**Background**

A components maker with its own tooling and assembly lines already supplies a 20 V cordless tool battery. It wants to build a robotic lawn mower round that battery for owners of small gardens, who want the grass kept short without weekly work. The dock, its power supply and the boundary wire already exist and are sold separately. Planned volume is 100,000 mowers a year. Tooling is acceptable where it lowers the cost of each mower.

**Goals**

- Look after up to 300 m² of lawn, with 1 hour of mowing per charge.
- Cut at least 160 mm wide, at heights the owner can set without tools from 25 to 45 mm or wider.
- Travel at 0.3 m/s or more, and climb a 30% grass slope.
- Run into a tree or wall at full speed without damage, notice it and turn away.
- Stop when the stop control is pressed anywhere on its face with 25 N or less. The blades must stand still within 2 s, and also when the nose is lifted.
- Factory cost no more than €150, battery included.

**Constraints**

- Width up to 420 mm and height up to 230 mm, to pass between beds and under shrubs.
- Up to 9 kg with battery, carried in one hand.
- Battery: 20 V, 2.0 Ah, 36 Wh, 400 g, 111 × 74 × 41 mm. It slides 10 mm onto its terminals and is removed by hand.
- No more than 105 W from the battery with every motor at its rating.
- Dock: 1.5 A at up to 21 V. It meets two contacts on the mower's right side, 81 mm apart lengthwise, 153.5 mm above the ground, with their outer ends 173 mm from the centreline.
- Outdoors all season: sun, rain, wet clippings. IP44.
- EN 50636-2-107 for robotic mowers.

**Design reasoning**

**What the lawn asks for**

I size for 8 kg. On a 30% slope (16.7°) gravity pulls back with 8 × 9.81 × 0.287 = 22.5 N, and I allow 7 N for rolling in grass.

The battery sets the average power: 36 Wh over 1 hour leaves 36 W for everything. At 0.36 m/s a 180 mm cut sweeps 0.36 × 0.18 × 3600 = 233 m² an hour. If a third of that is fresh grass, 300 m² takes about four charges. The dock gives 1.5 A, so each recharge of 2.0 Ah takes at least 1.3 hours and the lawn is done in a long day.

A full-speed collision brings 0.5 × 8 × 0.36² = 0.52 J.

**Two driven wheels and a caster**

Two driven rear wheels steer by their speed difference, and a free caster carries the nose. A steered front axle would still need two actuators, plus a differential at the rear, and could not turn on the spot at the wire.

The wheels are 205 mm across, which sets the height. A 160 mm wheel would need less torque, but the sump under the motors hangs 42.5 mm below the axle. It would then stand 37.5 mm above the ground and drag through grass cut at 40 mm.

Each motor and planetary gearbox is one cylinder, 57 + 45 = 102 mm long. Two fit end to end on the axle line with 20 mm between them, and the mower is 364 mm wide over its wheel covers. Motors beside the axle would make it narrower but add a gear pair and housing on each side, for width the brief does not need.

**Torque at the wheel and what carries it**

The slope needs 29.5 N × 0.1025 m / 2 = 1.5 N m per wheel. The 120:1 gearmotor gives 2.5 N m rated at 33 rpm, and 5 N m peak.

A wheel directly on the gearbox shaft would load the gearbox's own bearings. With the whole mower landing on one wheel at three times its weight, that is 235 N at 41 mm, or 9.6 N m. A separate 12 mm stainless spindle in two 6001 bearings takes this instead. The outer bearing sees 235 × 24 / 11 = 513 N and the spindle about 18 MPa. If the landing also scrapes sideways with half that force, 117 N × 102.5 mm adds 12 N m. The outer bearing then sees 1.6 kN, against a static rating of about 2.4 kN, and the spindle 95 MPa at its ring groove. A tongue and slot pass torque only, and a shaft seal stands outside the bearings.

The axle housing is PA6-GF30, with both bearing seats bored after moulding. A 2 mm steel plate joins it to the gearbox.

The caster is one bent 8 mm stainless rod: stem, arm and axle. Three times a third of the weight, 78 N at 44 mm, gives 69 MPa. The stainless steels of spindle and rod yield from about 205 MPa. The stem drops 8 mm when the nose is lifted, and a magnet on it then leaves its sensor.

**Cutting with little power and little danger**

Three loose blades swing on a disc driven directly at 2,800 rpm. A rigid bar would put its whole mass into a stone or a foot; each of these blades weighs about 2.4 g and folds back. The pull on each pivot is about 0.0024 × 0.072 × 293² = 15 N. The motor is rated 0.17 N m, or 50 W at the shaft.

A shield covers the disc from above, and guards hang from the tub on both sides. Braking is electrical: a resistor, then shorted windings. A mechanical brake would add parts and wear against the cost aim.

**Setting the height from below**

The motor sits in a cup with a four-start thread of 40 mm lead, inside an acetal drum. A quarter turn moves it 10 mm, and 270° covers 20 to 50 mm, so the motor leads only need slack loops. A knob on top would be handier, but needs a sealed shaft through the cover.

So coarse a thread may creep. The unit's 1 kg gives only 9.81 × 0.04 / 2π = 0.06 N m, but the motor's reaction can reach 0.3 N m. A leaf spring in four notches holds an estimated 1.3 N m.

The drum hangs on two parallel links 55 mm long and can rise 10 mm, staying level, when the shield meets a bump. A single pivot would tip the disc.

**Taking a knock**

The shell rides on four acetal sliders and moves back 8 mm. Two springs go from 5 to 15 N each and absorb 20 N × 8 mm = 0.16 J. That is not enough, so polyurethane buffers of 92 Shore A inside them act over the last 4 mm. With a modulus of about 25 MPa, 25 × 38.5 mm² / 16 mm gives 60 N/mm each, and they add 0.96 J. Rubber of 80 Shore A would give 25 N/mm and 0.4 J, too little once the wheels' push is counted. A magnet on the nose comb reports the movement. The right slots guide with 0.2 mm a side; the left have 0.8 mm, for moulding scatter and heat growth.

**A stop button that works at its edges**

The button hangs on a lever whose pivot lies 4.5 mm ahead of its front edge, so no part of its face is dead. The spring gives about 2.5 N at half stroke. Pressed at the front edge, that is 2.5 × 31.5 / 4.5 = 17.5 N. Two Hall sensors read its magnet from inside the sealed display room. One cuts all three motor bridges without the processor, from half stroke on, and also if the magnet is lost or a wire breaks.

**Dry electronics, drained battery**

Tub and cover close on a silicone sponge ring with 14 screws. The cutter hood has its own O-ring.

The battery stays outside these seals. A sealed door round a 111 × 74 mm pack needs at least 370 mm of gasket. At an estimated 0.45 N/mm that is 167 N on a catch the owner must open. Instead the bay has a kerb, a gutter under the lid's front seam and a drain through the tub. Two ribs in the lid keep the pack on its terminals.

**Making 100,000 a year**

Plastic pieces, except the die-cut keypad foil, are injection moulded, with draft, even walls and rounded inside corners. Most visible parts are ASA for sunlight. Tub, hood, cup and wheels are PP-GF30, cheaper than nylon; PA6-GF30 is kept for axle housings, links and the blade disc. Acetal is used where parts slide. Motor plates, contacts, blades and the detent spring are stamped, and spindles and the disc hub are turned. Motors, bearings, shaft seals, O-rings, terminal block and standard screws are bought.

**Leads, assembly and service**

Battery wires are 0.75 mm². The motor leads loop inside a fence under the hood's ceiling, clear of the rising drum. Leads to the cover have enough slack to lift it 80 mm before unplugging.

Drives and cutting unit are built aside, then fitted to the tub, followed by caster and boards. The cover goes on with its console; then battery, lid, shell, charger and wheels; shield and disc last. Blades change with one screw each, from below; each screw is set with thread locker.

**Check against the brief**

- 300 m² and 1 hour: to be tested. I estimate 35 W average against 36 W available, so there is almost no reserve for an ageing battery. At that draw an aged pack misses the hour: the disc must turn slower, or the buyer must say whether only a new pack counts. That question is open.
- Cut width: met, 180 mm against at least 160 mm. Height: met, 20 to 50 mm against 25 to 45 mm, but the mower must be turned over to set it. Hands are then beside the blades and the caster's stem slides back to its sensor, so a ball tilt switch on the main board breaks the lift sensor's line from 45° on and holds the cutting motor off without the processor. That jolts don't open it while mowing is to be tested.
- Speed: met, 0.36 m/s at rated wheel speed against 0.3 m/s.
- Slope: torque is met, with 1.5 N m needed of 2.5 N m rated. With about two thirds of the weight on the drive wheels, the tyres need a grip of 0.59, to be tested on wet grass.
- Collision: to be tested. The wheels' push until they stop comes on top of the 0.52 J: at a grip of 1, the 52 N they carry × 8 mm = 0.42 J. Buffers and springs take 0.96 + 0.16 = 1.12 J against 0.94 J; a test must show that the buffers reach their 60 N/mm, and that their seats in the tub and the shell's front posts bear 255 N each, knock after knock. Side knocks are read only from wheel current and the tilt sensor.
- Stop force: to be tested. The 17.5 N at the front edge leaves out friction in the pivot, which is highest at the front corners. Blades still in 2 s, on stop and on lift: to be tested.
- Width and height: met, 364 of 420 mm and 205 of 230 mm. Mass: not shown. 8 kg is what I size for; the weights of all pieces have to be added up and held against the 9 kg. One-hand carrying: met by a 90 × 26 mm finger recess at the rear.
- Battery and dock positions: met. The bay is 123 mm long for the 111 mm pack and its 10 mm slide; the contacts stand 255.5 − 174.5 = 81 mm apart, 153.5 mm up and 173 mm out.
- 105 W: to be tested. Rated shaft power is 2 × 8.7 + 50 = 67 W, leaving 38 W for losses and electronics.
- IP44: to be tested. The cover bows between screws, and the battery relies on drainage. A season of sun and wet clippings is to be tested too; if clippings block the 5 mm drain, it must be widened or screened.
- EN 50636-2-107: to be tested.
- €150: not costed; parts, assembly and the share of tooling have to be priced before release. PP-GF30, electrical braking and the one-rod caster serve it.

Two further weak points remain. With the stop button down, only gear friction holds the wheels on a slope, and the mower could roll into someone. Standing still on a slope after a stop is therefore missed. The stop circuit must also short the wheel motors' windings. At full speed that may drive more current than the 2.8 A their bridges bear, so a resistor or a delay before the short has to be worked out; whether the mower still creeps on 30% has to be tested. Each wheel seats on just 16 mm² of spindle shoulder, so its nut must be tightened lightly. The torque that the PP-GF30 bears without creeping loose has to be worked out; if it is too low for the locking nut, the shoulder must be made larger.

Open point, not yet in the model that follows; it holds up its release:

- wheel windings shorted on stop

design.py (build123d, millimetres) builds the pieces and their assembly, and ends with product, the parts list, where each made piece names the folder of its shop programs. Its other words: bodies: what moves as one, the first standing still; joins: how the copies of a body hold; joints: a tree, each at 0 in the pose drawn; holds_by: the pair that keeps a setting, or hand, or load; lifted: off the floor for this move; stops: copies that meet at the end of a range; loops: pins that close a linkage; couples: gears, screws, belts and cables; rolls: how it runs on the floor; springs: their two ends; cables: drawn only; order: each copy with the way it comes from, and how far; show: about six seconds of the product at work; along: threaded on before the wire is fixed; bends: pressed aside as the other moves; limbs: a latch, tab or flap that bends as part of its piece; yearly: how many are made in a year; spec: the ratings, loads, sizes and flows of such a product; lead: screwed in along its way; drives: what moves each axis; tools: tool points with their payload; unit: two parts of one bought reducer or screw. Part 1 of 4:

FILE: design.py
"""Robotic lawn mower for 300 m2: x forward, y to its left, z up, origin on the ground under the rear axle."""
import math
from functools import cache

from build123d import *


# Drive wheels; their own z points outward from the middle of the tread
WHEEL_R, TREAD_R, TYRE_W, TRACK = 102.5, 96.5, 40, 306
AXLE_Z = WHEEL_R
LUGS, SPOKE_ANGLE = 24, 74
CAP_R, CAP_WALL, CAP_TOP = 82, 2.2, 29
GATE_FLAT = 0.6  # on the cover's rim, sunk in the tyre
RIM_R, WHEEL_WALL, WEB_Z, WHEEL_FACE = 92.5, 4, 14, 17
TAB_R, TAB_W, BARB = 35, 10, 0.5

# Wheel drives; their own z points outward from the gearbox face
DRIVE_Y, PLATE_T, HOUSING_FLANGE = 112, 2, 4
GEARBOX_D, GEARBOX_L, MOTOR_D, MOTOR_L, RATIO = 42, 45, 36, 57, 120
PILOT_D, GEARBOX_PCD, DRIVE_BOLTS, PEG_X = 22, 32, (64, 32), 33
PLATE_SIZE = (78, 52, 6)  # length, height, corner radius
SPINDLE_D, BEARING_D, BEARING_W, BEARING_AT, BEARING_SEAT = 12, 28, 8, (13, 24), 27.95  # bearing 6001
HEAD_D, HEAD_AT, TONGUE, SLOT_W, SLOT_END, UNDERCUT_D = 16, 3, 6, 6.1, 10.5, 11.6
CHAMFER, NUT_THREAD, THREAD_LEAD_IN, M8_PITCH, M4_PITCH, M4_BLANK = 0.5, 8, 0.8, 1.25, 0.7, 3.55
CLIP_AT, CLIP_D, CLIP_W, SEAL_AT, HOUSING_END = 32, 11.5, 1.1, 34.5, 39.5  # groove for a DIN 471 ring 12x1
FLATS, FLATS_AT = 9, TRACK / 2 - DRIVE_Y
THREAD_AT, RELIEF_W, RELIEF_D, SPINDLE_END = FLATS_AT + WEB_Z - 0.2, 2, 6.2, 67

# Tub and top cover meet on the seal line: corners (x, y, radius) of its left half
SEAL_HALF = [(-71, 46, 10), (-58, 55, 10), (-58, 104, 12), (42, 104, 10), (56, 123, 10), (274, 123, 30), (350, 52, 20)]
FLANGE_Z, GROOVE_Z, RIM_Z, GROOVE_W, GASKET_W, GASKET, SQUEEZE = 130, 133, 139, 5.6, 5, 5.5, 1.5
TUB_WALL, SUMP_Z, FLOOR_Z, STEP_X = 4, 60, 90, 40
FLOOR_TOP = FLOOR_Z + TUB_WALL
REAR_SCREWS = [(x, s * y) for x, y in ((-67, 63), (-42, 113), (24, 113)) for s in (-1, 1)]
FRONT_SCREWS = [(x, s * y) for x, y in ((107, 130.5), (170, 130.5), (248, 130.5), (357.5, 32)) for s in (-1, 1)]
MODULE_AT, MODULE_SIZE, MODULE_PITCH = (267, 64), (40, 44), 60
VENT_AT, VENT_D = (110, 66), 5  # breather and sound port
GRIP_X, GRIP_W, GRIP_Z = (-51, -25), 90, 100  # the finger recess that it is carried by
DRAIN_AT, DRAIN_D, DRAIN_RING, SPIGOT_L = (-38, 0), 5, (8, 2), 6  # the battery bay's drain: a spigot in a pipe, with an O-ring round it
PORT_RING, RING_GAP = (16, 2), 1.55  # the port under the terminal block lets the battery plug through; what O-rings are squeezed to
COVER_WALL, SHELF_Z, DECK_Z = 3.5, 144, 166
DECK = [(-100, 100, 0), (-100, DECK_Z + 14, 0), (86, DECK_Z, 150), (270, DECK_Z, 900), (380, 142, 0), (380, 100, 0)]  # side view
SEAM = [(60, 140, 0), (60, 94, 16), (73.5, 73, 16)]
RAIN_AT, RAIN_SIZE, RAIN_PINS = (114, -107), (48, 22), (121.5, 127.5)
POCKET_Z, CROSS_RIB_X, LONG_RIB_Y, GATE_PAD = 150, 252, 72, (-73.5, 14, 2.5)  # the pad by its face's x, width and height

# Battery, lid and hinge
PACK_X, TOWER_X, PACK_W, PACK_Z, BAY_X = (-50, 61), -24, 74, (124, 146.5, 165), (-61, 62)
BAY_FLOOR = PACK_Z[0] - 2.5  # its underside
KERB_T, KERB_H, KEEPER_Y = 1.6, 2.5, 21  # the kerb round the bay, and the lid's ribs behind the pack
SOCKET_X, SOCKET_PITCH, SOCKET_FOOT, REAR_LUG_T = 76, 44, 2.5, 4
ALCOVE_X, ALCOVE_W, GUTTER_X, GUTTER_Z = 88.5, 70, 63.5, (162, 163.8, 166.5)  # the terminal block stands under the console and its gutter
LID_NOTCH = (110, 122)  # width and top edge's z of the opening through which a hand reaches the grip
LID_R, LID_W, LID_WALL, VALLEY_Z, VALLEY_W, BAND_Z = 89, 248, 3, 150, 136, 168
PAD_Z, PAD_W, PAD_REAR, LID_SEAM = 175, 88, -33, 0.8
HINGE_X, HINGE_Z, PIN_D, PIN_L, LID_OPEN = 69.5, 171.8, 2.5, 12, 149.5
LID_EDGE = [(-110, 92, 0), (-80, 92, 0), (-76, 132, 20), (-62, 146, 10), (100, 146, 0)]  # side view
LUG_Y, LUG_SLOT, PIN_Y, PIN_KNURL, PIN_SEAT, PIN_BORE, CATCH_AT, CATCH_Z = 38, 3.8, 32.5, 3.5, 2.42, 2.7, (-42, 94), 152

# Console, keypad and stop button
CONSOLE_X, CONSOLE_W, CONSOLE_Z, PLINTH_Z, CONSOLE_WALL = (89, 222), 90, 180, 173, 2.5
KEYPAD_X, KEYPAD_W, FOIL_T = (94, 166), 80, 0.5
KEY_X, KEY_PITCH, KEY_SIZE, DIGITS_X = 111, 15, 12, 141
STOP_X, STOP_SIZE, STOP_Z, STOP_PLAY = 193.5, (41, 78), 185, 1.2
WELL_Z, WELL_FLOOR, STOP_SKIRT, STOP_SWING = 174.5, 2, 178.2, 4.6
STOP_PIVOT, TRUNNION_D, TRUNNION_Y = (218.5, 170.2), 3.5, (11, 15.5)  # ahead of the button, so that all of its face works
STOP_MAGNET, STOP_MAGNET_X, STOP_SPRING_X, STOP_POSTS = (4, 2), 179.5, 187, [(201, -16), (201, 16)]
DRY_ROOM, FOAM_W, FOAM_T, FOAM_FITTED, PLUNGER_Z = (94, 186, -39.5, 39.5), 5, 3, 2, 175.8  # the display's sealed room
CONSOLE_SCREWS = [(x, s * 33) for x in (124, 164) for s in (-1, 1)]
DISPLAY_X, DISPLAY_W, DISPLAY_Z, DISPLAY_HOLE = (97, 182.5), 56, 169.5, 2.4
DISPLAY_SCREWS = [(x, s * 22) for x in (123, 160) for s in (-1, 1)]

# Side charger
CHARGER_X, CHARGER_Z, CHARGER_FACE, CHARGER_WALL = (142, 278), (133, 171), -141, 2.5
CONTACT_X, CONTACT_Z, CONTACT_W, CONTACT_T, CONTACT_TIP, CONTACT_L, TONGUE_T = (174.5, 255.5), 153.5, 22, 0.6, -173, 27, 2.8
HOLDER_X, HOLDER_VALLEY, SLEEVE_T, SLEEVE_L = (148, 273), (187, 234), 6.8, 4.5
CONTACT_BEND, SOLDER_TAB, ELECTRODE_D, ELECTRODE_L = 1, (5, 11, 1.6), 2.5, 14  # the tab by width, length and eye
HOLDER_SCREWS = [(161, 146), (260, 146)]
CHARGER_SCREWS, BULKHEAD_AT, BULKHEAD_D, WIRE_D, WIRE_PITCH = [(192, -132), (228, -132)], (180, -106), 10, 1.8, 2.8

# Bumper shell: the left half of its plan, and rows (z at the rear, z at the nose, inset at the side, inset at the nose)
SHELL_PLAN = [(80, 177.5), (240, 175.5), (300, 171), (346, 153), (383, 118), (404, 62), (410, 0)]
SHELL_ROWS = [(44, 44, 0, 0), (124, 114, 6, 2), (149, 136, 22, 16), (171, 155, 40, 34), (184, 166, 54, 49)]
SHELL_REAR, SHELL_Z, SHELL_WALL, CROWN_AT, CROWN_R = 115, 44, 3, (95, 176), 2100
OPENING = [(60, 87, 0), (60, -137, 0), (286.8, -137, 0), (286.8, -108, 4), (293, -97, 8), (265, -35, 30), (265, 45, 30), (288, 109, 8), (249, 129, 10), (205, 87, 14)]
SCOOP_Z, STUB_Z, BUMP, BADGE, OPENING_BEVEL = 130, 157, 8, (147, 109, 90, 21, 4), 1.8
POSTS, EAR_T, POST_D, POST_Z = [(x, s * y) for x, y in ((125, 143), (332, 110)) for s in (-1, 1)], 3, 8, 132
SLIDER_W, SLIDER_Z, SLIDER_WINGS, SLIDER_NOSE = 12, (FLANGE_Z - 0.3, 142), (17, 2.5), 2
SLOT_PLAY = (0.2, 0.8)  # each side of a slider: the right slots guide the shell, the left ones take up the mouldings' scatter and growth
BUMP_SPRING, BUMP_SPRING_Z, BUFFER, PEG = (11, 22), 136.2, (7, 16), (2.8, 4)  # across and long
COMB_Z, COMB_RIBS, COMB_RECESS, COMB_DEPTH = (51, 98), (-49, 0, 49), 7, 10
COMB_SCREWS, COMB_HOLE, COMB_BACKING, BUMP_MAGNET, BUMP_MAGNET_L = [(386, -68), (386, 68)], 4.6, (378, 100), (358, 44, 91), 8

# Cutting unit, drawn at a cutting height of 40; its own origin is on the ground under the disc
DISC_X, CUT_D, BLADE_Z, HEIGHTS, FLOAT = 170, 180, 40, (20, 50), 10
BLADE_L, BLADE_W, BLADE_T, BLADE_EYE, BLADE_HOLE, BEVEL = 35, 18, 0.6, 8, 5.7, 15
PIVOT_R = round(math.sqrt((CUT_D / 2) ** 2 - (BLADE_W / 2) ** 2) - BLADE_L + BLADE_EYE, 1)
SHOULDER_D, SHOULDER_L, BLADE_SCREW_HEAD, BLADE_SCREW_SOCKET, BLADE_SCREW_L = 5.5, 1.1, (10, 2.6), (3, 1.8), 8
NECK_D, NECK_L = 3.1, 1.1  # thread relief of the blade screw
DISC_R, HUB_Z, HUB_R, HUB_T, HUB_BOSS, HUB_PILOT, HUB_PCD = 72, 48, 21, 5.5, (18, 12.5), (14, 2.5), 30
SHAFT_D, SHAFT_COLLAR, SHAFT_THREAD, SET_SCREW_Z = 8, 11, 11, 8.5
CUP_Z, CUP_H, CUP_FLOOR, ROOT_R, CREST_R, LEAD, STARTS = 60, 61, 3, 38.5, 41, 40, 4
CUTTER_D, CUTTER_L, CUTTER_PCD, SHIELD_PCD, SHIELD_R, WELL_R = 48, 46, 34, 60, 96, 61.5
DRUM_Z, DRUM_TOP, DRUM_R, DRUM_WALL, LUG_ANGLE, LUG_SPAN = (70, 90, 100), 145, 41.3, 3.2, 63, 24
LEAF_X, LEAF_L, LEAF_W, LEAF_T, LEAF_R, LEAF_FREE, NOTCH_R = 45, 50, 8, 0.7, 2.8, 8, 38.7
LEAF_SCREWS = [(-LEAF_X - LEAF_T - 3.1, s * (LEAF_L / 2 - 3)) for s in (-1, 1)]
LINK_L, LINK_Z, LINK_H, LINK_HUB_Y, LINK_EYE_Y, LINK_PLAY = 55, (106, 142), 11, 26, (53.3, 61.3), 0.3  # two parallel links, level at half float
LINK_PIN_D, PIVOT_PIN, DECK_PIN = 4, (16, 35), (43, 18)  # where a pin's inner end lies, and its length
PIVOT_PRESS = 0.04
LINK_TILT = math.degrees(math.asin(FLOAT / 2 / LINK_L))
LINK_X, LINK_SWING = LINK_L * math.cos(math.radians(LINK_TILT)), round(2 * LINK_TILT, 2)
HOOD_X, HOOD_R, HOOD_Z, HOOD_WALL, HOOD_SEAL_R, HOOD_BOLT_R = DISC_X + 7, 66, (96.5, 158), 3, 71.25, 81.5
HOOD_CORD, HOOD_GROOVE = 2.5, (3.6, 1.8)  # a soft O-ring, so that the hood's flange and the tub's floor stay shut between the screws; its groove by width and depth
HOOD_CABLE_Z, HOOD_HOLE, HOOD_PAD, PHASE_LEAD, HALL_LEAD = 141, 18, (64.3, 68.3), (-2.8, 5.4), (3.5, 3.6)  # the hole lets both plugs through; each lead by y and diameter
FENCE_R, FENCE_T, FENCE_H, FENCE_SPAN = 39.5, 2, 8, 270  # a rib under the hood's ceiling, inside the drum's rim and open toward the grommet

# Caster
CASTER_X, TRAIL, ROLLER_R, ROLLER_W = 330, 20, 38, 66
STEM_D, STEM_BEND, STEM_ARM_Z, STEM_LEG_Y, STEM_TOP, STEM_END_Y, DROP = 8, 10, 81, 44, 142, -35, 8
BUSH_D, BUSH_L, BUSH_FLANGE, SOCKET_Z, ROLLER_SEAT = 12, 10, (16, 1.5), (105, 128), 29.5

# Boards
BOARD_T, BOARD_Z, BOARD_HOLE = 1.6, 103, 3.2
MAIN_X, MAIN_W, TILT_AT = (36, 101), 188, (76, 30)
MAIN_SCREWS = [(x, s * y) for x, y in ((56, 88), (95, 88), (56, 15)) for s in (-1, 1)]
NOSE_HALF = [(296, 72, 0), (314, 72, 0), (339, 46, 0), (339, 17, 0), (313, 17, 0)]
NOSE_SCREWS = [(302, -24), (302, 24), (328, -46), (328, 46)]
# Sockets: series, ways, and x, y of the middle; their pins run along y
SOCKETS = {"battery": ("VH", 3, 70, -44), "cutter": ("VH", 3, 86, PHASE_LEAD[0]), "cutter sensors": ("XH", 5, 95.5, HALL_LEAD[0]), "right motor": ("XH", 8, 66, -66), "left motor": ("XH", 8, 66, 66),
           "charger": ("XH", 2, 96, -76), "rain": ("XH", 2, 96, -62), "console": ("XH", 7, 96, 46), "nose": ("XH", 6, 96, 72), "nose board": ("XH", 6, 301, 0), "display": ("XH", 7, 101, 12)}
SERIES = {"XH": (2.5, 2.4, 5.75, 9.8), "VH": (3.96, -0.06, 8.5, 13)}  # JST: pitch, length beyond the pins' pitches, width, height with the plug
CLIP_RIBS, CLIP_Y, CLIP_Z = (170, 215), 95, 111  # the nose lead lies in notches of two ribs

SIDE, FRONT = Plane.XZ, Plane.YZ  # sketches in (x, z) with offsets toward -y, and in (y, z) with offsets toward +x
PILOT = {2.2: 1.8, 2.9: 2.35, 3.5: 2.85, 4.2: 3.4}  # mouths of the cored holes for thread-forming screws
LAND, PRESS, GLUE_GAP = 2.9, 0.08, 0.1  # the straight part of a moulded seat, and how much tighter or wider than their parts seats are
COVE, ROOT, THIN_ROOT = 2, 1, 0.8  # radii in the mouldings' inside corners: between thick walls, between thin ones, and at the roots of thin ribs
SHUT_OFF = 4  # the lean of edges along which a mould's halves shut on each other


def mirrored(half):
    return half + [(x, -y, r) for x, y, r in reversed(half)]


def rect(x0, x1, y0, y1, r=0):
    return [(x0, y0, r), (x1, y0, r), (x1, y1, r), (x0, y1, r)]


def around(x, y, length, width, r=0):
    return rect(x - length / 2, x + length / 2, y - width / 2, y + width / 2, r)


def polar(r, angle, x=0, y=0):
    return x + r * math.cos(math.radians(angle)), y + r * math.sin(math.radians(angle))


def outline(corners, inset=0):
    """A sketch through corners (x, y, radius), moved inward by inset."""
    spots = [(Vector(c[0], c[1]), c[2] if len(c) > 2 else 0) for c in corners]
    if sum(a.cross(b).Z for (a, _), (b, _) in zip(spots, spots[1:] + spots[:1])) < 0:
        spots.reverse()
    ends, arcs = [], []
    for k, (p, r) in enumerate(spots):
        u, v = (p - spots[k - 1][0]).normalized(), (spots[(k + 1) % len(spots)][0] - p).normalized()
        turn = math.atan2(u.cross(v).Z, u.dot(v))
        inward, way = Vector(-u.Y - v.Y, u.X + v.X).normalized(), math.copysign(1, turn)
        p, r = p + inward * (inset / math.cos(turn / 2)), max(r - way * inset, 0) if r else 0
        reach = r * abs(math.tan(turn / 2))
        ends.append((p - u * reach, p + v * reach))
        if r:
            arcs.append(Edge.make_three_point_arc(ends[-1][0], p + inward * (way * r * (1 / math.cos(turn / 2) - 1)), ends[-1][1]))
    lines = [Edge.make_line(a[1], b[0]) for a, b in zip(ends, ends[1:] + ends[:1]) if (a[1] - b[0]).length > 1e-6]
    face = Face(Wire(lines + arcs))
    return face if face.normal_at().Z > 0 else -face


def prism(corners, start, end, draft=0, inset=0, plane=Plane.XY):
    """The outline extruded from start to end along the plane's normal, narrowing by the draft."""
    face, way = plane.offset(start).location * outline(corners, inset), plane.z_dir * (end - start)
    return Solid.extrude_taper(face if end > start else -face, way, draft) if draft else Solid.extrude(face, way)


def turned(profile, x=0, y=0, inset=0):
    """A profile of corners (r, z, radius) revolved about the upright through x, y."""
    return Solid.revolve(SIDE.location * outline(profile, inset), 360, Axis.Z).moved(Pos(x, y))


def post(x, y, start, end, d, draft=0, plane=Plane.XY):
    """A round boss or hole, d across at its start, narrowing by the draft."""
    base, length = Plane(plane.from_local_coords((x, y, start)), z_dir=plane.z_dir * (end - start)), abs(end - start)
    return Solid.make_cone(d / 2, d / 2 - length * math.tan(math.radians(draft)), length, base) if draft else Solid.make_cylinder(d / 2, length, base)


def seat(x, y, mouth, floor, d):
    """A moulded press seat for a part d across: a drafted lead-in, and a straight land at its floor."""
    lead_in, d = abs(floor - mouth) - LAND, d - PRESS
    return post(x, y, mouth, floor, d) + post(x, y, mouth, mouth + math.copysign(lead_in, floor - mouth), d + 2 * lead_in * math.tan(math.radians(0.6)), 0.6)


def rib(a, b, start, end, t, draft=0.5):
    """A wall from a to b in plan, t thick at its start."""
    side = Vector(a[1] - b[1], b[0] - a[0]).normalized() * (t / 2)
    return prism([(p[0] + s * side.X, p[1] + s * side.Y) for p, s in ((a, 1), (a, -1), (b, -1), (b, 1))], start, end, draft)


def rear_lug(x, y, root, tip):
    """The plan of the lug for a rear cover screw: from root inside the screw to tip outside it."""
    u, v = (-1, 0) if x < SEAL_HALF[1][0] else (0, math.copysign(1, y))
    return [(x + u * out - v * side, y + v * out + u * side, r) for out, side, r in ((-root, -6, 0), (-root, 6, 0), (tip, 4.6, 4), (tip, -4.6, 4))]


def pattern(shape, count, first=0):
    return [shape.rotate(Axis.Z, first + 360 * k / count) for k in range(count)]


def edge_rounded(solid, radius, end=-1, axis=Axis.Z):
    """The solid with the edges of its top (-1) or bottom (0) face rounded."""
    return solid.fillet(radius, solid.faces().sort_by(axis)[end].edges())


def corners_of(part, way=1):
    """The edges at which a part's faces meet in a sharp inside (1) or outside (-1) corner."""
    sides = {}
    for face in part.faces():
        for edge in face.edges():
            sides.setdefault(edge, []).append((face.normal_at(edge @ 0.5), edge % 0.5))
    return ShapeList(edge for edge, pair in sides.items() if len(pair) == 2 and way * pair[1][0].cross(pair[0][0]).dot(pair[0][1]) > 0.5)


def level(z):
    """Picks the edges that lie at the height z."""
    return lambda edge: all(abs((edge @ t).Z - z) < 0.01 for t in (0, 0.4, 1))


SEAL = mirrored(SEAL_HALF)
HOOD_SCREWS = [polar(HOOD_BOLT_R, a) for a in (45, 135, 225, 315)]
DRIVE_SCREWS = [(sx * DRIVE_BOLTS[0] / 2, sy * DRIVE_BOLTS[1] / 2) for sx in (-1, 1) for sy in (-1, 1)]
GEARBOX_SCREWS = [polar(GEARBOX_PCD / 2, a) for a in (45, 135, 225, 315)]
CUTTER_SCREWS = [polar(CUTTER_PCD / 2, a) for a in (45, 135, 225, 315)]
SHIELD_SCREWS = [polar(SHIELD_PCD / 2, a) for a in (0, 120, 240)]
HUB_SCREWS = [polar(HUB_PCD / 2, a) for a in (60, 180, 300)]
SHAFT_END = HUB_Z - HUB_PILOT[1] + 0.5 - CUP_Z - CUP_FLOOR  # below the motor's face; it stops short of the hub's washer
BLADE_ANGLES = (0, 120, 240)
KEYS = [(KEY_X, (k - 1.5) * KEY_PITCH) for k in range(4)]
KEYPAD, KEY_OPENINGS = rect(*KEYPAD_X, -KEYPAD_W / 2, KEYPAD_W / 2, 19), [around(x, y, KEY_SIZE, KEY_SIZE, 2.5) for x, y in KEYS]
CATCHES = [(CATCH_AT[0], s * CATCH_AT[1]) for s in (-1, 1)]
MODULES = [(MODULE_AT[0], s * MODULE_AT[1]) for s in (-1, 1)]
MODULE_SCREWS = [(x, y + s * MODULE_PITCH / 2) for x, y in MODULES for s in (-1, 1)]
SOCKET_SCREWS = [(SOCKET_X, s * SOCKET_PITCH / 2) for s in (-1, 1)]
PORT_GROOVE, DRAIN_GLAND = PORT_RING[0] + 2 * PORT_RING[1] + 0.2, (DRAIN_RING[0] + 2 * RING_GAP, 2.7)
BAY = rect(*BAY_X, -PACK_W / 2 - 1, PACK_W / 2 + 1, 4)
DRY_LINE = [(x, y, 18 if x < STOP_X - 20 else 6) for x, y, _ in rect(*DRY_ROOM)]


# ---------------------------------------------------------------- bumper shell and comb

def shell_section(rear_z, nose_z, side, nose):
    """The shell's plan, inset by side and nose, on a plane that falls from the rear to the nose."""
    plan, points, ways = [Vector(p) for p in SHELL_PLAN], [], []
    fall = (nose_z - rear_z) / (plan[-1].X - SHELL_REAR)
    curve = Edge.make_spline(plan[1:], [(plan[1] - plan[0]).normalized(), Vector(0, -1)])
    for p, way in [(plan[0], curve.tangent_at(0)), *((curve.position_at(k / 8), curve.tangent_at(k / 8)) for k in range(9))]:
        p = p + Vector(way.Y, -way.X) * (side + (nose - side) * way.Y ** 2)
        points.append(Vector(p.X, p.Y, rear_z + fall * (p.X - SHELL_REAR)))
    points += [Vector(p.X, -p.Y, p.Z) for p in points[-2::-1]]
    ways = [(points[1] - points[0]).normalized() * (curve.length / 8), (points[-1] - points[-2]).normalized() * (curve.length / 8)]
    steps = [-(plan[1] - plan[0]).length / curve.length * 8, *range(17)]
    edge = Edge.make_spline(points, ways, parameters=steps + [16 - steps[0]], scale=False)
    return Wire([edge, Edge.make_line(points[-1], points[0])])


@cache
def skirt(inset, top=112):
    """What lies inside the shell's skirt, moved inward by inset."""
    (z0, _, side0, nose0), (rear, nose, side1, nose1) = SHELL_ROWS[:2]
    rows = [(z0 + (rear - z0) * f, z0 + (nose - z0) * f, side0 + (side1 - side0) * f + inset, nose0 + (nose1 - nose0) * f + inset) for f in (-0.2, (top - z0) / (nose - z0))]
    return Solid.make_loft([shell_section(*r) for r in rows], ruled=True)


def crown(depth):
    return Solid.make_sphere(CROWN_R - depth, Plane((CROWN_AT[0], 0, CROWN_AT[1] - CROWN_R), x_dir=(0, 0, -1), z_dir=(0, 1, 0)))


@cache
def shell_body(depth):
    """The shell as a solid, depth under its skin: skirt, shoulder and crowned top."""
    below = 0.1 * depth
    rows = [tuple(a + (a - b) * below for a, b in zip(*SHELL_ROWS[:2])), *SHELL_ROWS[1:]]
    moves = [(0, 1), (0.35, 0.98), (0.6, 0.8), (0.7, 0.72), (0.75, 0.66)]
    wires = [shell_section(rear - down * depth, nose - down * depth, side + inward * depth, tip + inward * depth) for (rear, nose, side, tip), (down, inward) in zip(rows, moves)]
    with BuildPart() as body:
        add(Solid.make_loft(wires[1:]))
        add(crown(depth), mode=Mode.INTERSECT)
        top = body.faces().filter_by(GeomType.SPHERE)[0]
        fillet(top.edges().sort_by(Edge.length)[-1], 9 - depth)
        add(Solid.make_loft(wires[:2], ruled=True))
    return body.part


def scoop(depth):
    """The hollow in the right shoulder through which the dock's blades pass."""
    floor = [(40, STUB_Z, 0), (133, STUB_Z, 5), (150, SCOOP_Z, 8), (285, SCOOP_Z, 200), (380, SCOOP_Z + 11, 0), (380, 200, 0), (40, 200, 0)]
    wall = [(-220, 100), (-147.5, 100), (-126, 200), (-220, 200)]
    return prism(floor, 100, 200, inset=-depth, plane=SIDE) & prism(wall, 0, 420, inset=-depth, plane=FRONT)


def comb_notch(inset=0, draft=0):
    half = [(20, 133.5, 0), (COMB_Z[1], 92, 16)]
    return prism([(y, z, r) for z, y, r in mirrored(half)], 365, 425, draft, inset, FRONT)


def charger_notch():
    return prism(rect(CHARGER_X[0] - 2, CHARGER_X[1] + BUMP + 1, CHARGER_Z[0] - 1.5, 220, 16), 126, 145, plane=SIDE)


def shell_tail():
    """What is cut away behind the shell: square on the right, leaning over the wheel on the left."""
    left = [(40, 20), (SHELL_REAR + 2, 20), (SHELL_REAR, 124), (92, 168), (92, 200), (40, 200)]
    right = [(40, 20), (SHELL_REAR + 2, 20), (SHELL_REAR - 1, 200), (40, 200)]
    return [prism(left, -200, 0, plane=SIDE), prism(right, 0, 200, plane=SIDE)]


def shell_opening(inset=0):
    arm = [(40, 112, 0), (40, -137, 0), *OPENING[2:], (92.5, OPENING[0][1], 14), (92.5, 112, 0)]
    return prism(arm, 185, SCOOP_Z + 8, 1, inset)


@cache
def make_shell():
    braced, r = SLIDER_Z[1] + 0.5, POST_D / 2
    with BuildPart() as fittings:
        # posts that stand in the sliders, with ribs that carry a knock from the nose into the front pair, and bosses for the comb
        for x, y in POSTS:
            add([post(x, y, 175, POST_Z + 1, POST_D + 0.8, 0.55), post(x, y, POST_Z + 1, POST_Z, POST_D, 45)])
            add([rib((x, y - r - 3), (x, y + r + 3), 175, braced, 2.4), rib((x - r - 4, y), (x + (60 if x > DISC_X else r + 4), y), 175, braced, 2.4)])
        add([post(x, y, 160, COMB_Z[1], 9.4, 0.6) for x, y in COMB_SCREWS])
        add([post(x, y, POST_Z - 1, 180, PILOT[3.5] + 0.05, 0.5) for x, y in POSTS] + [post(x, y, COMB_Z[1] - 1, 170, PILOT[4.2] + 0.05, 0.5) for x, y in COMB_SCREWS], mode=Mode.SUBTRACT)
        add(shell_body(SHELL_WALL / 2), mode=Mode.INTERSECT)
        add(scoop(SHELL_WALL / 2), mode=Mode.SUBTRACT)
    with BuildPart() as hollow:
        add(shell_body(SHELL_WALL) - scoop(SHELL_WALL))
        fillet(corners_of(hollow.part, -1).filter_by(lambda e: e.center().Y < CHARGER_FACE - 2 and e.center().Z > SCOOP_Z - 5 and e.center().X > SHELL_PLAN[0][0] + 5), SHELL_WALL / 2)
    with BuildPart() as shell:
        add(shell_body(0) - scoop(0))
        add(shell_opening(), mode=Mode.SUBTRACT)
        rim = shell.edges(Select.LAST).filter_by(lambda e: e.center().Z > STUB_Z and 90 < min(v.X for v in e.vertices()) and max(v.Y for v in e.vertices()) < 130)
        chamfer(rim, OPENING_BEVEL)
        add(hollow.part, mode=Mode.SUBTRACT)
        add(fittings.part)
        for cut in (*shell_tail(), charger_notch(), comb_notch()):
            add(cut, mode=Mode.SUBTRACT)
        add(prism(around(*BADGE), 180, 160, 3) - crown(0.8), mode=Mode.SUBTRACT)
        # two ribs behind the comb's ends take a low knock off its screw tabs
        x, y = COMB_BACKING
        backing = prism([(x - 18, COMB_Z[0] + 1), (x, COMB_Z[0] + 1), (x + 0.35, 87), (x + 20, 87), (x + 20, 150), (x - 19, 150)], -y - 5, y + 5, plane=SIDE)
        add([backing & rib((x - 25, s * y), (x + 25, s * y), 148, COMB_Z[0], 3.2) & shell_body(SHELL_WALL / 2) for s in (-1, 1)])
        # the ribs that take a knock at the nose have rounded roots; a fillet at the comb's bosses would sink the skin
        fillet(corners_of(shell.part).filter_by(lambda e: e.center().X > POSTS[-1][0] + 10 and abs(e.center().Y) > y - 5 and e.length > 15), THIN_ROOT)
    return shell.part


def make_shell_slider():
    """Runs in a slot of the tub and keeps a bumper spring loaded, so that the shell's post only has to drop into it."""
    (low, top), (span, thick), ear, half = SLIDER_Z, SLIDER_WINGS, FLANGE_Z + EAR_T, SLIDER_W / 2
    with BuildPart() as slider:
        add([prism(around(0, 0, SLIDER_W, SLIDER_W, 1), ear, end, 0.6) for end in (low, top)])
        add([prism(around(0, 0, SLIDER_W, span, 1), ear, ear + thick, 0.6), prism(rect(-half - SLIDER_NOSE, 0, -2.9, 2.9), ear, 2 * BUMP_SPRING_Z - ear, 0.6)])
        add([post(0, 0, top, POST_Z, POST_D + 0.4, 0.55), post(0, 0, top, top - 1, POST_D + 2, 45), post(0, 0, low - 1, top, 3.9)], mode=Mode.SUBTRACT)
    return slider.part


def comb_rib(y, root, tip, foot, top, reach):
    """A tapered rib on the comb: root and tip wide at its foot, standing reach ahead of the comb's wall there."""
    wall = SHELL_PLAN[-1][0] - COMB_RECESS - 3.4 * (y / COMB_RIBS[-1]) ** 2
    back = [(wall - 6, y + s * w / 2, z) for s, w, z in ((-1, root, foot), (1, root, foot), (1, root * 0.55, top), (-1, root * 0.55, top))]
    front = [(wall + x, y + s * w / 2, z) for s, w, z, x in ((-1, tip, foot + 1, reach), (1, tip, foot + 1, reach), (1, tip * 0.6, top - 3, reach - 7), (-1, tip * 0.6, top - 3, reach - 7))]
    return Solid.make_loft([Wire.make_polygon(back), Wire.make_polygon(front)], ruled=True)


def comb_hollows():
    return [comb_rib(at, 5.5, 1.4, COMB_Z[0] + 1, 80, 2.5) for at in COMB_RIBS]


@cache
def make_comb():
    x, y, z = BUMP_MAGNET
    nose, top = SHELL_PLAN[-1][0], COMB_Z[1]
    with BuildPart() as comb:
        add(comb_notch(0, 1) & prism(rect(300, 420, -140, 140), SHELL_Z + 0.5, 110))
        add(skirt(0.6), mode=Mode.INTERSECT)
        add(comb_notch(4.5, -1) - skirt(COMB_RECESS), mode=Mode.SUBTRACT)
        add(prism([(-116.5, 30), (116.5, 30), (113, SHELL_Z), (106, COMB_Z[0]), (-106, COMB_Z[0]), (-113, SHELL_Z)], 360, 420, plane=FRONT), mode=Mode.SUBTRACT)
        add([comb_rib(at, 12, 4, COMB_Z[0] - 2.5, 92, 8) for at in COMB_RIBS])
        add(skirt(COMB_DEPTH), mode=Mode.SUBTRACT)
        add(comb_hollows(), mode=Mode.SUBTRACT)
        # screw tabs, pads that bear on the shell's ribs, and the arm that carries the bump magnet
        add([prism(around(at, top - 1.4, 13, 3.6), sx + 10, sx - 6, 0.7, plane=FRONT) & prism(around(sx, at, 30, 30), top - 5, top) for sx, at in COMB_SCREWS])
        add([prism(around(s * COMB_BACKING[1], COMB_Z[0] + 7, 4, 8), COMB_BACKING[0] + 6, COMB_BACKING[0] + 0.4, 1, plane=FRONT) & skirt(COMB_DEPTH - 1.5) for s in (-1, 1)])
        add(post(y, z, nose - COMB_DEPTH - 1.2, x, 12.6, 0.6, FRONT))
        add([post(y, z, x, x + BUMP_MAGNET_L, 8 + 3 * GLUE_GAP, 0.6, FRONT), post(y, z, x + 2, nose - COMB_DEPTH - 3, 7.2, 0.5, FRONT)], mode=Mode.SUBTRACT)
        add([post(sx, at, top - 4, top + 1, COMB_HOLE) for sx, at in COMB_SCREWS], mode=Mode.SUBTRACT)
    return comb.part


# ---------------------------------------------------------------- top cover, lid and console

def deck(depth):
    """All that lies below the deck, depth under its skin."""
    return prism(DECK, -150, 150, inset=depth, plane=SIDE)


def behind_seam(shift, start, end, draft):
    """All that lies behind the seam between lid and deck, moved forward by shift."""
    return prism(mirrored([(-120, 140, 0), *SEAM]), start, end, draft, -shift)


def charger_pocket(depth):
    x0, x1 = CHARGER_X[0] - 3, CHARGER_X[1] + 4
    return prism([(x0, -150, 0), (x0, -93, 8), (197, -93, 12), (215, -107, 12), (x1, -107, 8), (x1, -150, 0)], 172, POCKET_Z - depth, 2, -depth)


def battery_bay(depth, top):
    return prism(BAY, top, PACK_Z[0] - depth, 1, -depth - 0.4)


@cache
def cover_body(depth):
    """The top cover as a solid, depth under its skin."""
    x, y = RAIN_AT
    with BuildPart() as body:
        add(prism(SEAL, GROOVE_Z + GASKET - SQUEEZE - depth, 185, 1.5, depth * 0.97 - COVER_WALL / 2))
        add(deck(depth), mode=Mode.INTERSECT)
        top = [e for e in body.edges() if min(v.Z for v in e.vertices()) > RIM_Z]
        fillet([e for e in top if abs(e.center().Y) > 1 or not 0 < e.center().X < SEAL_HALF[-1][0] - 5], max(4.5 - depth, COVE))
        add(prism(around(x, y, *RAIN_SIZE, 10), DECK_Z - 4, DECK_Z + 2 - depth, 10, depth - 1))
        alcove = prism(rect(BAY_X[1], ALCOVE_X, -ALCOVE_W / 2, ALCOVE_W / 2, 5), 186, SHELF_Z - depth, 1, -depth)
        add([behind_seam(1.6 + depth, 186, SHELF_Z - depth, 1), alcove, edge_rounded(charger_pocket(depth), COVER_WALL / 2 + depth, 0)], mode=Mode.SUBTRACT)
    return body.part


@cache
def make_top_cover():
    under = DECK_Z - COVER_WALL
    with BuildPart() as cover:
        add(cover_body(0))
        add(cover_body(COVER_WALL), mode=Mode.SUBTRACT)
        # battery bay with its kerb and the spigot of its drain
        add([battery_bay(PACK_Z[0] - BAY_FLOOR, SHELF_Z - 1), prism(BAY, SHELF_Z - 1, SHELF_Z + KERB_H, 1, -KERB_T - 0.45), post(*DRAIN_AT, BAY_FLOOR, BAY_FLOOR - SPIGOT_L, DRAIN_RING[0], 0.5)])
        fillet(corners_of(cover.part).filter_by(lambda e: BAY_FLOOR < e.center().Z < DECK_Z - 1.6), ROOT)
        # stiffening ribs under the deck
        add(rib((CROSS_RIB_X, -105), (CROSS_RIB_X, 121.5), under, under - 12, 2) & deck(1))
        fillet(corners_of(cover.part).filter_by(lambda e: e.length > 200), THIN_ROOT)
        add([rib((80, s * LONG_RIB_Y), (290, s * LONG_RIB_Y), under + 1, under - 12, 2) & deck(1) for s in (-1, 1)])
        fillet(corners_of(cover.part).filter_by(lambda e: abs(abs(e.center().Y) - LONG_RIB_Y) < 2 and e.center().X > ALCOVE_X + 5 and e.length > 14), THIN_ROOT)
        # screw lugs outside the seal line
        lugs = [prism(rear_lug(x, y, 8.4, 5), RIM_Z, RIM_Z + REAR_LUG_T, 1) for x, y in REAR_SCREWS]
        # a pad on the rear wall takes the gate, clear of the gasket
        lugs += [prism(rect(GATE_PAD[0], SEAL_HALF[0][0], -GATE_PAD[1] / 2, GATE_PAD[1] / 2), RIM_Z, RIM_Z + GATE_PAD[2])]
        # a ledge closes the gap between the charger and the shell
        lugs += [prism(rect(CHARGER_X[1] - 18, CHARGER_X[1] + 14, -134.5, -100, 3), RIM_Z, RIM_Z + 3, 1) - prism(SEAL, RIM_Z - 1, SHELF_Z)]
        for x, y in FRONT_SCREWS:
            root = (x - 7, y) if x > SEAL_HALF[-1][0] else (x, y - math.copysign(7, y))
            high = SHELF_Z + 2 if x > SEAL_HALF[-1][0] else POCKET_Z - 1
            lugs += [post(x, y, RIM_Z, POCKET_Z + 2, 9, 1), rib(root, (x, y), RIM_Z, high, 3)]
        lugs += [part for x, y in CHARGER_SCREWS for part in (post(x, y, RIM_Z, POCKET_Z, 8.6, 1), rib((x, y + 8.5), (x, y), RIM_Z, POCKET_Z - 1, 3))]
        # hinge lugs, catch magnet seats, and bosses for the battery socket and the electrodes
        lug = [(HINGE_X - 3.3, SHELF_Z - 1, 0), (HINGE_X + 7, SHELF_Z - 1, 0), (HINGE_X + 7, DECK_Z - 3, 0), (HINGE_X + 3.2, DECK_Z - 1, 0), (HINGE_X + 2.9, HINGE_Z + 2.9, 2.8), (HINGE_X - 2.9, HINGE_Z + 2.9, 2.8)]
        lugs += [prism(lug, -50, 50, plane=SIDE) & rib((60, s * LUG_Y), (80, s * LUG_Y), SHELF_Z - 1, PAD_Z, LUG_SLOT) for s in (-1, 1)]
        lugs += [post(x, y, SHELF_Z - 1, CATCH_Z, 13, 1) for x, y in CATCHES]
        lugs += [post(x, y, SHELF_Z - 1, SHELF_Z - 9, 7, 1) for x, y in SOCKET_SCREWS]
        lugs += [prism(around(sum(RAIN_PINS) / 2, RAIN_AT[1], 11.5, 5.5, 2.5), DECK_Z, under - 2, 1)]
        # pads that the stop lever's trunnions lie on
        lugs += [prism(around(STOP_PIVOT[0], s * (sum(TRUNNION_Y) / 2 + 0.3), TRUNNION_D - 0.3, 4), DECK_Z - 3, STOP_PIVOT[1] - TRUNNION_D / 2, 1) for s in (-1, 1)]
        add(lugs)
        add([edge_rounded(battery_bay(0, SHELF_Z + KERB_H + 1), ROOT, 0), prism(rect(BAY_X[0] + 2, BAY_X[1] - 2, -4, 4, 3), PACK_Z[0] + 1, PACK_Z[0] - 0.8, 10)], mode=Mode.SUBTRACT)
        holes = [post(x, y, RIM_Z - 1, RIM_Z + REAR_LUG_T + 1, 4.6) for x, y in REAR_SCREWS] + [post(x, y, RIM_Z - 1, POCKET_Z, PILOT[4.2], 0.6) for x, y in FRONT_SCREWS]
        holes += [post(x, y, RIM_Z - 1, POCKET_Z + 1, 3.9) for x, y in CHARGER_SCREWS] + [post(*BULKHEAD_AT, POCKET_Z - 4, POCKET_Z + 1, BULKHEAD_D)]
        holes += [post(x, y, under - 1, DECK_Z + 1, 3.9) for x, y in CONSOLE_SCREWS] + [prism(around(*SOCKETS["display"][2:], 8.5, 23, 1), DECK_Z + 1, under - 1, 1)]
        holes += [post(x, y, SHELF_Z + 1, SHELF_Z - 7.5, PILOT[3.5], 0.6) for x, y in SOCKET_SCREWS] + [post(SOCKET_X, 0, SHELF_Z, SHELF_Z - 4, PORT_RING[0])]
        holes += [post(SOCKET_X, 0, SHELF_Z + 1, SHELF_Z - RING_GAP, PORT_GROOVE), post(*DRAIN_AT, PACK_Z[0], BAY_FLOOR - SPIGOT_L, DRAIN_D, 0.6)]
        holes += [post(x, y, CATCH_Z + 1, CATCH_Z - 3, 8 + GLUE_GAP) for x, y in CATCHES] + [post(x, y, CATCH_Z - 2, SHELF_Z, 6.6, 1) for x, y in CATCHES]
        holes += [post(x, RAIN_AT[1], under - 3, DECK_Z + 3, ELECTRODE_D + GLUE_GAP) for x in RAIN_PINS] + [prism(around(sum(RAIN_PINS) / 2, RAIN_AT[1], 21, 14, 5), DECK_Z + 3, DECK_Z + 1, 10)]
        # a seam round the rain sensor's well, and a grid in its floor that holds the drops
        well = around(sum(RAIN_PINS) / 2, RAIN_AT[1], 21, 14, 5)
        holes += [prism(well, DECK_Z + 3, DECK_Z + 1.5, inset=-1.8) - prism(well, DECK_Z + 4, DECK_Z, inset=-0.8)]
        holes += [prism(around(sum(RAIN_PINS) / 2, RAIN_AT[1] + y, 17 - abs(y), 1), DECK_Z + 2, DECK_Z + 0.6) for y in (-5, -3, 3, 5)]
        holes += [post(HINGE_X, HINGE_Z, -LUG_Y - 3, LUG_Y + 3, PIN_BORE, plane=SIDE)]
        add(holes, mode=Mode.SUBTRACT)
    return cover.part


@cache
def lid_body(depth):
    """The battery lid as a solid, depth under its skin: a drum with a valley across it and a pad over the battery."""
    r, band = LID_R - depth, BAND_Z - depth
    meet = math.sqrt(r * r - (band - AXLE_Z) ** 2)
    with BuildPart() as drum:
        with BuildSketch(SIDE) as side:
            with BuildLine():
                ThreePointArc(polar(r, 178, 0, AXLE_Z), (0, AXLE_Z + r), (meet, band))
                Polyline((meet, band), (90, band), (90, 80 - depth), (-r - 0.8, 80 - depth), polar(r, 178, 0, AXLE_Z))
            make_face()
            if depth:
                fillet(side.vertices().sort_by_distance((meet, band))[0], depth)
        extrude(amount=130, both=True)
        add(prism(rect(-100, 100, -LID_W / 2 - 1.5, LID_W / 2 + 1.5), 70, 200, 1, depth), mode=Mode.INTERSECT)
        fillet([e for e in drum.edges() if abs(e.center().Y) > 100 and abs(e.center().X) < 80 and e.center().Z > 100 or abs(e.center().Y) > 100 and e.center().X < -80], 4 - depth)
    slope = math.tan(math.radians(35)) * (200 - VALLEY_Z)
    valley = prism(rect(-200, 44 + slope, -VALLEY_W / 2 - slope, VALLEY_W / 2 + slope, 16 + slope), 200, VALLEY_Z - depth, 35, -depth * 1.22)
    flare = math.tan(math.radians(20)) * (PAD_Z - 140)
    pad = prism(rect(PAD_REAR - flare, 120, -PAD_W / 2 - flare, PAD_W / 2 + flare, 19 + flare), 140, PAD_Z - depth, 20, depth * 1.06)
    with BuildPart() as body:
        add(drum.part)
        add(edge_rounded(valley, 11 + depth, 0), mode=Mode.SUBTRACT)
        if depth:
            fillet(corners_of(body.part, -1).filter_by(lambda e: e.center().Z > VALLEY_Z - depth - 1 and e.center().X < SEAM[0][0]), LID_WALL / 2)
        add(edge_rounded(pad, 3.6 - depth))
        if not depth:
            fillet(corners_of(body.part).filter_by(lambda e: VALLEY_Z - 1 < e.center().Z < BAND_Z - 1 and e.center().X < SEAM[0][0]), LID_WALL / 2)
    return body.part


def lid_limit():
    """The room that the lid may take: behind the seam and above its lower edge."""
    return behind_seam(-LID_SEAM, 80, 200, 0) & prism([*LID_EDGE, (100, 200), (-110, 200)], -130, 130, plane=SIDE)


def lid_notch():
    (width, top), low = LID_NOTCH, LID_EDGE[0][1] - 2
    return prism([(-width / 2 - 8, low, 0), (width / 2 + 8, low, 0), (width / 2, top, 12), (-width / 2, top, 12)], -100, -70, plane=FRONT)


def lid_cheek_ends():
    """Behind the wheels, the front edges of the lid's side walls lean forward."""
    x, low, top = SEAM[0][0] - LID_SEAM, LID_EDGE[-1][1] - 1, BAND_Z - LID_WALL
    side_view = [(x - (top - low) * math.tan(math.radians(SHUT_OFF)), low), (x, top), (100, top), (100, low)]
    return [prism(side_view, s * (LID_W / 2 - 10), s * 200, plane=SIDE) for s in (-1, 1)]


@cache
def make_battery_lid():
    with BuildPart() as lid:
        add(lid_body(0))
        add(lid_body(LID_WALL), mode=Mode.SUBTRACT)
        add(lid_limit(), mode=Mode.INTERSECT)
        add([lid_notch(), *lid_cheek_ends()], mode=Mode.SUBTRACT)
        # two ribs come down behind the pack's tower and keep it on its rails; the lid won't shut on a pack that isn't home
        add([rib((PACK_X[0], s * KEEPER_Y), (TOWER_X - 0.2, s * KEEPER_Y), PAD_Z, PACK_Z[1] + 0.8, 2.4) & lid_body(LID_WALL / 2) for s in (-1, 1)])
        # a cheek on each side of a hinge lug carries its pin
        cheeks = [rect(HINGE_X - 4, SEAM[-1][0] - 0.8, s * y0, s * y1) for y0, y1 in ((PIN_Y - 0.5, LUG_Y - LUG_SLOT / 2), (LUG_Y + LUG_SLOT / 2, PAD_W / 2)) for s in (-1, 1)]
        add([prism(cheek, PAD_Z - 2, HINGE_Z - 3.1, 0.6) & lid_body(1) for cheek in cheeks])
        # the lugs come through two slots, so that the lid leans on the console instead of prying at a hidden stop
        add([prism(around(HINGE_X + 2.5, s * LUG_Y, 12, LUG_SLOT), PAD_Z + 1, PAD_Z - LID_WALL - 1) for s in (-1, 1)], mode=Mode.SUBTRACT)
        add(prism(around(-9, 61, 26, 12, 5), VALLEY_Z + 3, VALLEY_Z - 1, 5) - prism(rect(-40, 20, 0, 55.5), 140, 160), mode=Mode.SUBTRACT)
        add([post(x, y, 185, CATCH_Z, 12.6, 0.6) & lid_body(LID_WALL / 2) for x, y in CATCHES])  # catch magnet seats
        add([post(x, y, CATCH_Z - 1, CATCH_Z + 3, 8 + GLUE_GAP) for x, y in CATCHES] + [post(x, y, CATCH_Z + 2, 190, 7.4, 0.6) & lid_body(LID_WALL) for x, y in CATCHES], mode=Mode.SUBTRACT)
        add([post(HINGE_X, HINGE_Z, s * (PIN_Y - 2), s * 50, PIN_SEAT, plane=SIDE) for s in (-1, 1)], mode=Mode.SUBTRACT)
    return lid.part


def stop_plan(play=0):
    return around(STOP_X, 0, STOP_SIZE[0] + 2 * play, STOP_SIZE[1] + 2 * play, 19 + play)


@cache
def console_body(depth):
    """The console as a solid, depth under its skin: a tower on a plinth that runs on from the lid's pad."""
    plinth = mirrored([(HINGE_X + 5.6, PAD_W / 2 + 1.5, 0), (88, PAD_W / 2 + 1.5, 20), (106, 54, 20), (232, 54, 33)])
    step = [(60, 150, 0), (240, 150, 0), (240, DECK_Z - 0.5, 0), (186, DECK_Z + 2, 4), (176, PLINTH_Z, 4), (HINGE_X + 9.5, PLINTH_Z, 0), (60, PLINTH_Z - 11, 0)]  # eased behind for the open lid
    flare = math.tan(math.radians(12)) * (CONSOLE_Z - 155)
    tower = prism(rect(CONSOLE_X[0] - flare, CONSOLE_X[1] + flare, -CONSOLE_W / 2 - flare, CONSOLE_W / 2 + flare, 24 + flare), 155, CONSOLE_Z - depth, 12, depth)
    with BuildPart() as body:
        add(prism(plinth, 160, 176, 4, depth))
        add(prism(step, -60, 60, inset=depth, plane=SIDE), mode=Mode.INTERSECT)
        if depth:
            fillet(corners_of(body.part, -1).filter_by(lambda e: min(v.Z for v in e.vertices()) > 160.5 and 80 < e.center().X < 200), ROOT)
        add(edge_rounded(tower, ROOT if depth else 1.5))
        if not depth:
            fillet(corners_of(body.part).filter_by_position(Axis.Z, DECK_Z - 1, CONSOLE_Z), ROOT)
        well = prism(stop_plan(STOP_PLAY + depth), CONSOLE_Z + 1, WELL_Z - depth * WELL_FLOOR / CONSOLE_WALL, 1)
        add(edge_rounded(well, ROOT, 0), mode=Mode.SUBTRACT)
    return body.part


def drain_notch():
    return prism(rect(STOP_X - 7, STOP_X + 7, -51, -43), 160, WELL_Z - 1.5, 3)

def gutter(solid=False):
    """Lies under the seam between lid and console, and sheds its water to both sides of the terminal block."""
    (low, floor, top), wall, half = GUTTER_Z, HINGE_X + 5.6, ALCOVE_W / 2 - 1.5
    trough = prism(rect(GUTTER_X, wall + CONSOLE_WALL, -50, 50), top + 2, low, 0.6) & prism(rect(50, 100, -half, half), top + 2, low, SHUT_OFF)
    return trough if solid else trough - [prism(rect(GUTTER_X + 1.8, wall + 0.5, -50, 50), top + 3, floor, 1), prism(rect(50, HINGE_X, -50, 50), top, top + 3)]


@cache
def make_console():
    inside, under, (x0, z0), r = CONSOLE_Z - CONSOLE_WALL, WELL_Z - WELL_FLOOR, STOP_PIVOT, TRUNNION_D / 2 + 0.12
    with BuildPart() as console:
        add(console_body(0))
        add(console_body(CONSOLE_WALL), mode=Mode.SUBTRACT)
        # the wall of the display's dry room, bosses, the spring's peg and two forks for the stop lever
        foot = DECK_Z + FOAM_FITTED
        add((prism(DRY_LINE, inside + 1, foot, 0.6, -1.1) - prism(DRY_LINE, foot - 1, inside + 2, 0.6, 0.9)) & console_body(CONSOLE_WALL / 2))
        add([post(x, y, inside + 1, DECK_Z - 1, 7.4, 1) for x, y in CONSOLE_SCREWS] + [post(x, y, inside + 1, DISPLAY_Z + BOARD_T, 5.2, 1) for x, y in DISPLAY_SCREWS])
        in_dry_room = lambda e: DRY_ROOM[0] - 2 < e.center().X < DRY_ROOM[1] + 2 and abs(e.center().Y) < DRY_ROOM[3] + 1.5 and e.center().Z > under - 0.1
        fillet(corners_of(console.part).filter_by(in_dry_room), THIN_ROOT)
        forks = [rib((x0 - 5.2, y), (x0 + 8, y), inside + 1, z0 - 2.8, 2.6) & console_body(CONSOLE_WALL / 2) for y in (-TRUNNION_Y[0] - 1.5, TRUNNION_Y[0] + 1.5)]
        slot = prism([(x0 - r - 0.05, z0 - 4, 0), (x0 + r + 0.05, z0 - 4, 0), (x0 + r, z0 + r, r - 0.05), (x0 - r, z0 + r, r - 0.05)], -20, 20, plane=SIDE)
        add([post(STOP_SPRING_X, 0, WELL_Z - 1, WELL_Z + 2, 4, 3), *(fork - slot for fork in forks)])
        add([deck(0), drain_notch()], mode=Mode.SUBTRACT)
        add(gutter())
        fillet(corners_of(console.part).filter_by(level(GUTTER_Z[1])), THIN_ROOT)
        holes = [post(x, y, DECK_Z - 1, inside, PILOT[3.5], 0.6) for x, y in CONSOLE_SCREWS] + [post(x, y, DISPLAY_Z, inside, PILOT[2.2], 0.6) for x, y in DISPLAY_SCREWS]
        holes += [*(post(x, y, under - 1, WELL_Z + 1, 7.8) for x, y in STOP_POSTS), prism(around(STOP_MAGNET_X, 0, 7, 9, 1), under - 1, under + 0.7)]
        holes += [prism(key, inside - 1, CONSOLE_Z, inset=-0.3) for key in KEY_OPENINGS] + [prism(around(DIGITS_X, 0, 20.5, 52, 1), inside - 1, CONSOLE_Z)]
        holes += [prism(KEYPAD, CONSOLE_Z - FOIL_T, CONSOLE_Z + 1, inset=-0.3)]
        add(holes, mode=Mode.SUBTRACT)
    return console.part


def make_console_gasket():
    # closed-cell foam, squeezed by a third
    with BuildPart() as gasket:
        add(prism(DRY_LINE, 0, FOAM_T, inset=-FOAM_W / 2))
        add(prism(DRY_LINE, -1, FOAM_T + 1, inset=FOAM_W / 2), mode=Mode.SUBTRACT)
    return gasket.part


def make_keypad_foil():
    with BuildPart() as foil:
        add(prism(KEYPAD, 0, FOIL_T))
        add([prism(key, -1, 1) for key in KEY_OPENINGS], mode=Mode.SUBTRACT)
    return foil.part


def key_hollows(wall):
    return [prism(key, CONSOLE_Z - CONSOLE_WALL - 2, CONSOLE_Z + 0.3 - wall, 2, wall - 0.2) for key in KEY_OPENINGS]


def make_key_mat():
    """Four soft keys on one web, moulded into the console's holes, which they seal."""
    inside, recess = CONSOLE_Z - CONSOLE_WALL, CONSOLE_Z - FOIL_T
    with BuildPart() as mat:
        add(prism(around(KEY_X, 0, KEY_PITCH, 4 * KEY_PITCH, 3), inside - 1, inside))
        add([part for key in KEY_OPENINGS for part in (prism(key, inside, recess, inset=-0.3), prism(key, recess, CONSOLE_Z + 0.3, 3, 0.15))])
        # each key is a thin skin with a plunger under it, and a pip takes the gate
        add(key_hollows(1), mode=Mode.SUBTRACT)
        add([post(x, y, recess, PLUNGER_Z, 3.6, 3) for x, y in KEYS] + [post(KEY_X, 0, inside - 1, PLUNGER_Z, 2.6, 3)])
    return mat.part


def stop_body(depth):
    return edge_rounded(prism(stop_plan(), STOP_SKIRT - depth, STOP_Z - depth, 2, depth), 3 - depth)


@cache
def make_stop_button():
    with BuildPart() as button:
        add(stop_body(0))
        add(stop_body(2), mode=Mode.SUBTRACT)
        # two posts that the stop lever is screwed to, the spring's peg and the magnet's seat
        (d, t), roof = STOP_MAGNET, STOP_Z - 1
        add([*(post(x, y, roof, WELL_Z - WELL_FLOOR, 6.4, 0.5) for x, y in STOP_POSTS), post(STOP_SPRING_X, 0, roof, STOP_Z - 4.5, 4, 3), post(STOP_MAGNET_X, 0, roof, STOP_SKIRT, d + 2.8, 1)])
        add([post(x, y, WELL_Z - 3, STOP_Z - 2, PILOT[2.9], 0.6) for x, y in STOP_POSTS], mode=Mode.SUBTRACT)
        add([post(STOP_MAGNET_X, 0, STOP_SKIRT, STOP_SKIRT + t, d + GLUE_GAP), post(STOP_MAGNET_X, 0, STOP_SKIRT, STOP_Z - 2, d - 1, 1)], mode=Mode.SUBTRACT)
    return button.part


def make_stop_lever():
    """Carries the button from under the well's floor, which stops it upward."""
    (x, z), (inner, outer), (post_x, post_y) = STOP_PIVOT, TRUNNION_Y, STOP_POSTS[1]
    plan = mirrored([(post_x - 5, post_y + 5, 4), (post_x + 4, post_y + 5, 4), (x - 7, inner - 0.1, 0), (x - 0.5, inner - 0.1, 0)])
    with BuildPart() as lever:
        add([prism(plan, z, WELL_Z - WELL_FLOOR, 1), post(x, z, -outer, outer, TRUNNION_D, plane=SIDE)])
        add([post(*at, z - 1, WELL_Z, BOARD_HOLE) for at in STOP_POSTS], mode=Mode.SUBTRACT)
    return lever.part


# ---------------------------------------------------------------- side charger

@cache
def charger_body(depth):
    (x0, x1), (z0, z1) = CHARGER_X, CHARGER_Z
    plan = [(x0 - 2, CHARGER_FACE - 9, 0), (x1 + 2, CHARGER_FACE - 9, 0), (x1 + 2, -109.5, 5), (214, -109.5, 12), (196, -95.5, 12), (x0 - 2, -95.5, 5)]
    with BuildPart() as body:
        add(edge_rounded(prism([(x0 - 0.3, z0, 16), (x1 + 0.3, z0, 16), (x1 - 0.3, z1, 16), (x0 + 0.3, z1, 16)], 90, -CHARGER_FACE - depth, inset=depth, plane=SIDE), 3 - depth, 0, Axis.Y))
        add(prism(plan, POCKET_Z - 20, z1 + 5, 1.5, depth - 0.5), mode=Mode.INTERSECT)
        if not depth:
            fillet(body.edges().filter_by(lambda e: min(v.Z for v in e.vertices()) > z1 - 0.1 and min(v.Y for v in e.vertices()) > -112), 1.2)
    return body.part


def charger_underside():
    """The housing is open below, where it stands over the cover's pocket."""
    return prism([(CHARGER_FACE, 120), (-80, 120), (-80, POCKET_Z + 1), (CHARGER_FACE, POCKET_Z + 1)], 130, 290, plane=FRONT)


def charger_holes():
    return [post(x, z, 135, 143, 3.3, plane=SIDE) for x, z in HOLDER_SCREWS] + [post(x, CONTACT_Z + 2, 135, 143, 7, plane=SIDE) for x in CONTACT_X]


@cache
def make_charger_housing():
    with BuildPart() as housing:
        add(charger_body(0))
        add((charger_body(CHARGER_WALL) + charger_underside()) & prism([(CHARGER_FACE + 3.3, 120), (-80, 120), (-80, 180), (CHARGER_FACE + 3.9, 180)], 130, 290, plane=FRONT), mode=Mode.SUBTRACT)
        fillet(corners_of(housing.part), ROOT)
        add([post(x, y, CHARGER_Z[1] - 1, POCKET_Z, 7.4, 0.5) for x, y in CHARGER_SCREWS])
        add([post(x, y, POCKET_Z - 1, CHARGER_Z[1] - CHARGER_WALL, PILOT[3.5], 0.6) for x, y in CHARGER_SCREWS] + charger_holes(), mode=Mode.SUBTRACT)
    return housing.part


@cache
def holder_body(depth):
    """The contact holder as a solid, depth under its skin: a collar that dips between the two noses."""
    face, z, (x0, x1) = -CHARGER_FACE, CONTACT_Z, HOLDER_VALLEY
    valley = [(x0 - 24, -face - 23, 0), (x0 - 24, -face - 13, 0), (x0 - 11, -face - 13, 6), (x0 - 2, -face - 4, 6), (x1 + 2, -face - 4, 6), (x1 + 11, -face - 13, 6), (x1 + 24, -face - 13, 0), (x1 + 24, -face - 23, 0)]
    with BuildPart() as body:
        add(prism(rect(*HOLDER_X, z - 12.5, z + 12.5, 11), face - depth, face + 13 - depth, 3, depth, SIDE))
        add(prism(valley, z - 20, z + 20, inset=-depth), mode=Mode.SUBTRACT)
        for x in CONTACT_X:
            nose = prism(rect(x - 23, x + 14.5, z - 8, z + 8, 5), face + 1.5 - depth, face + 21 - depth, 2, depth, SIDE)
            add(nose if depth else edge_rounded(nose, 1.5, 0, Axis.Y))
    return body.part
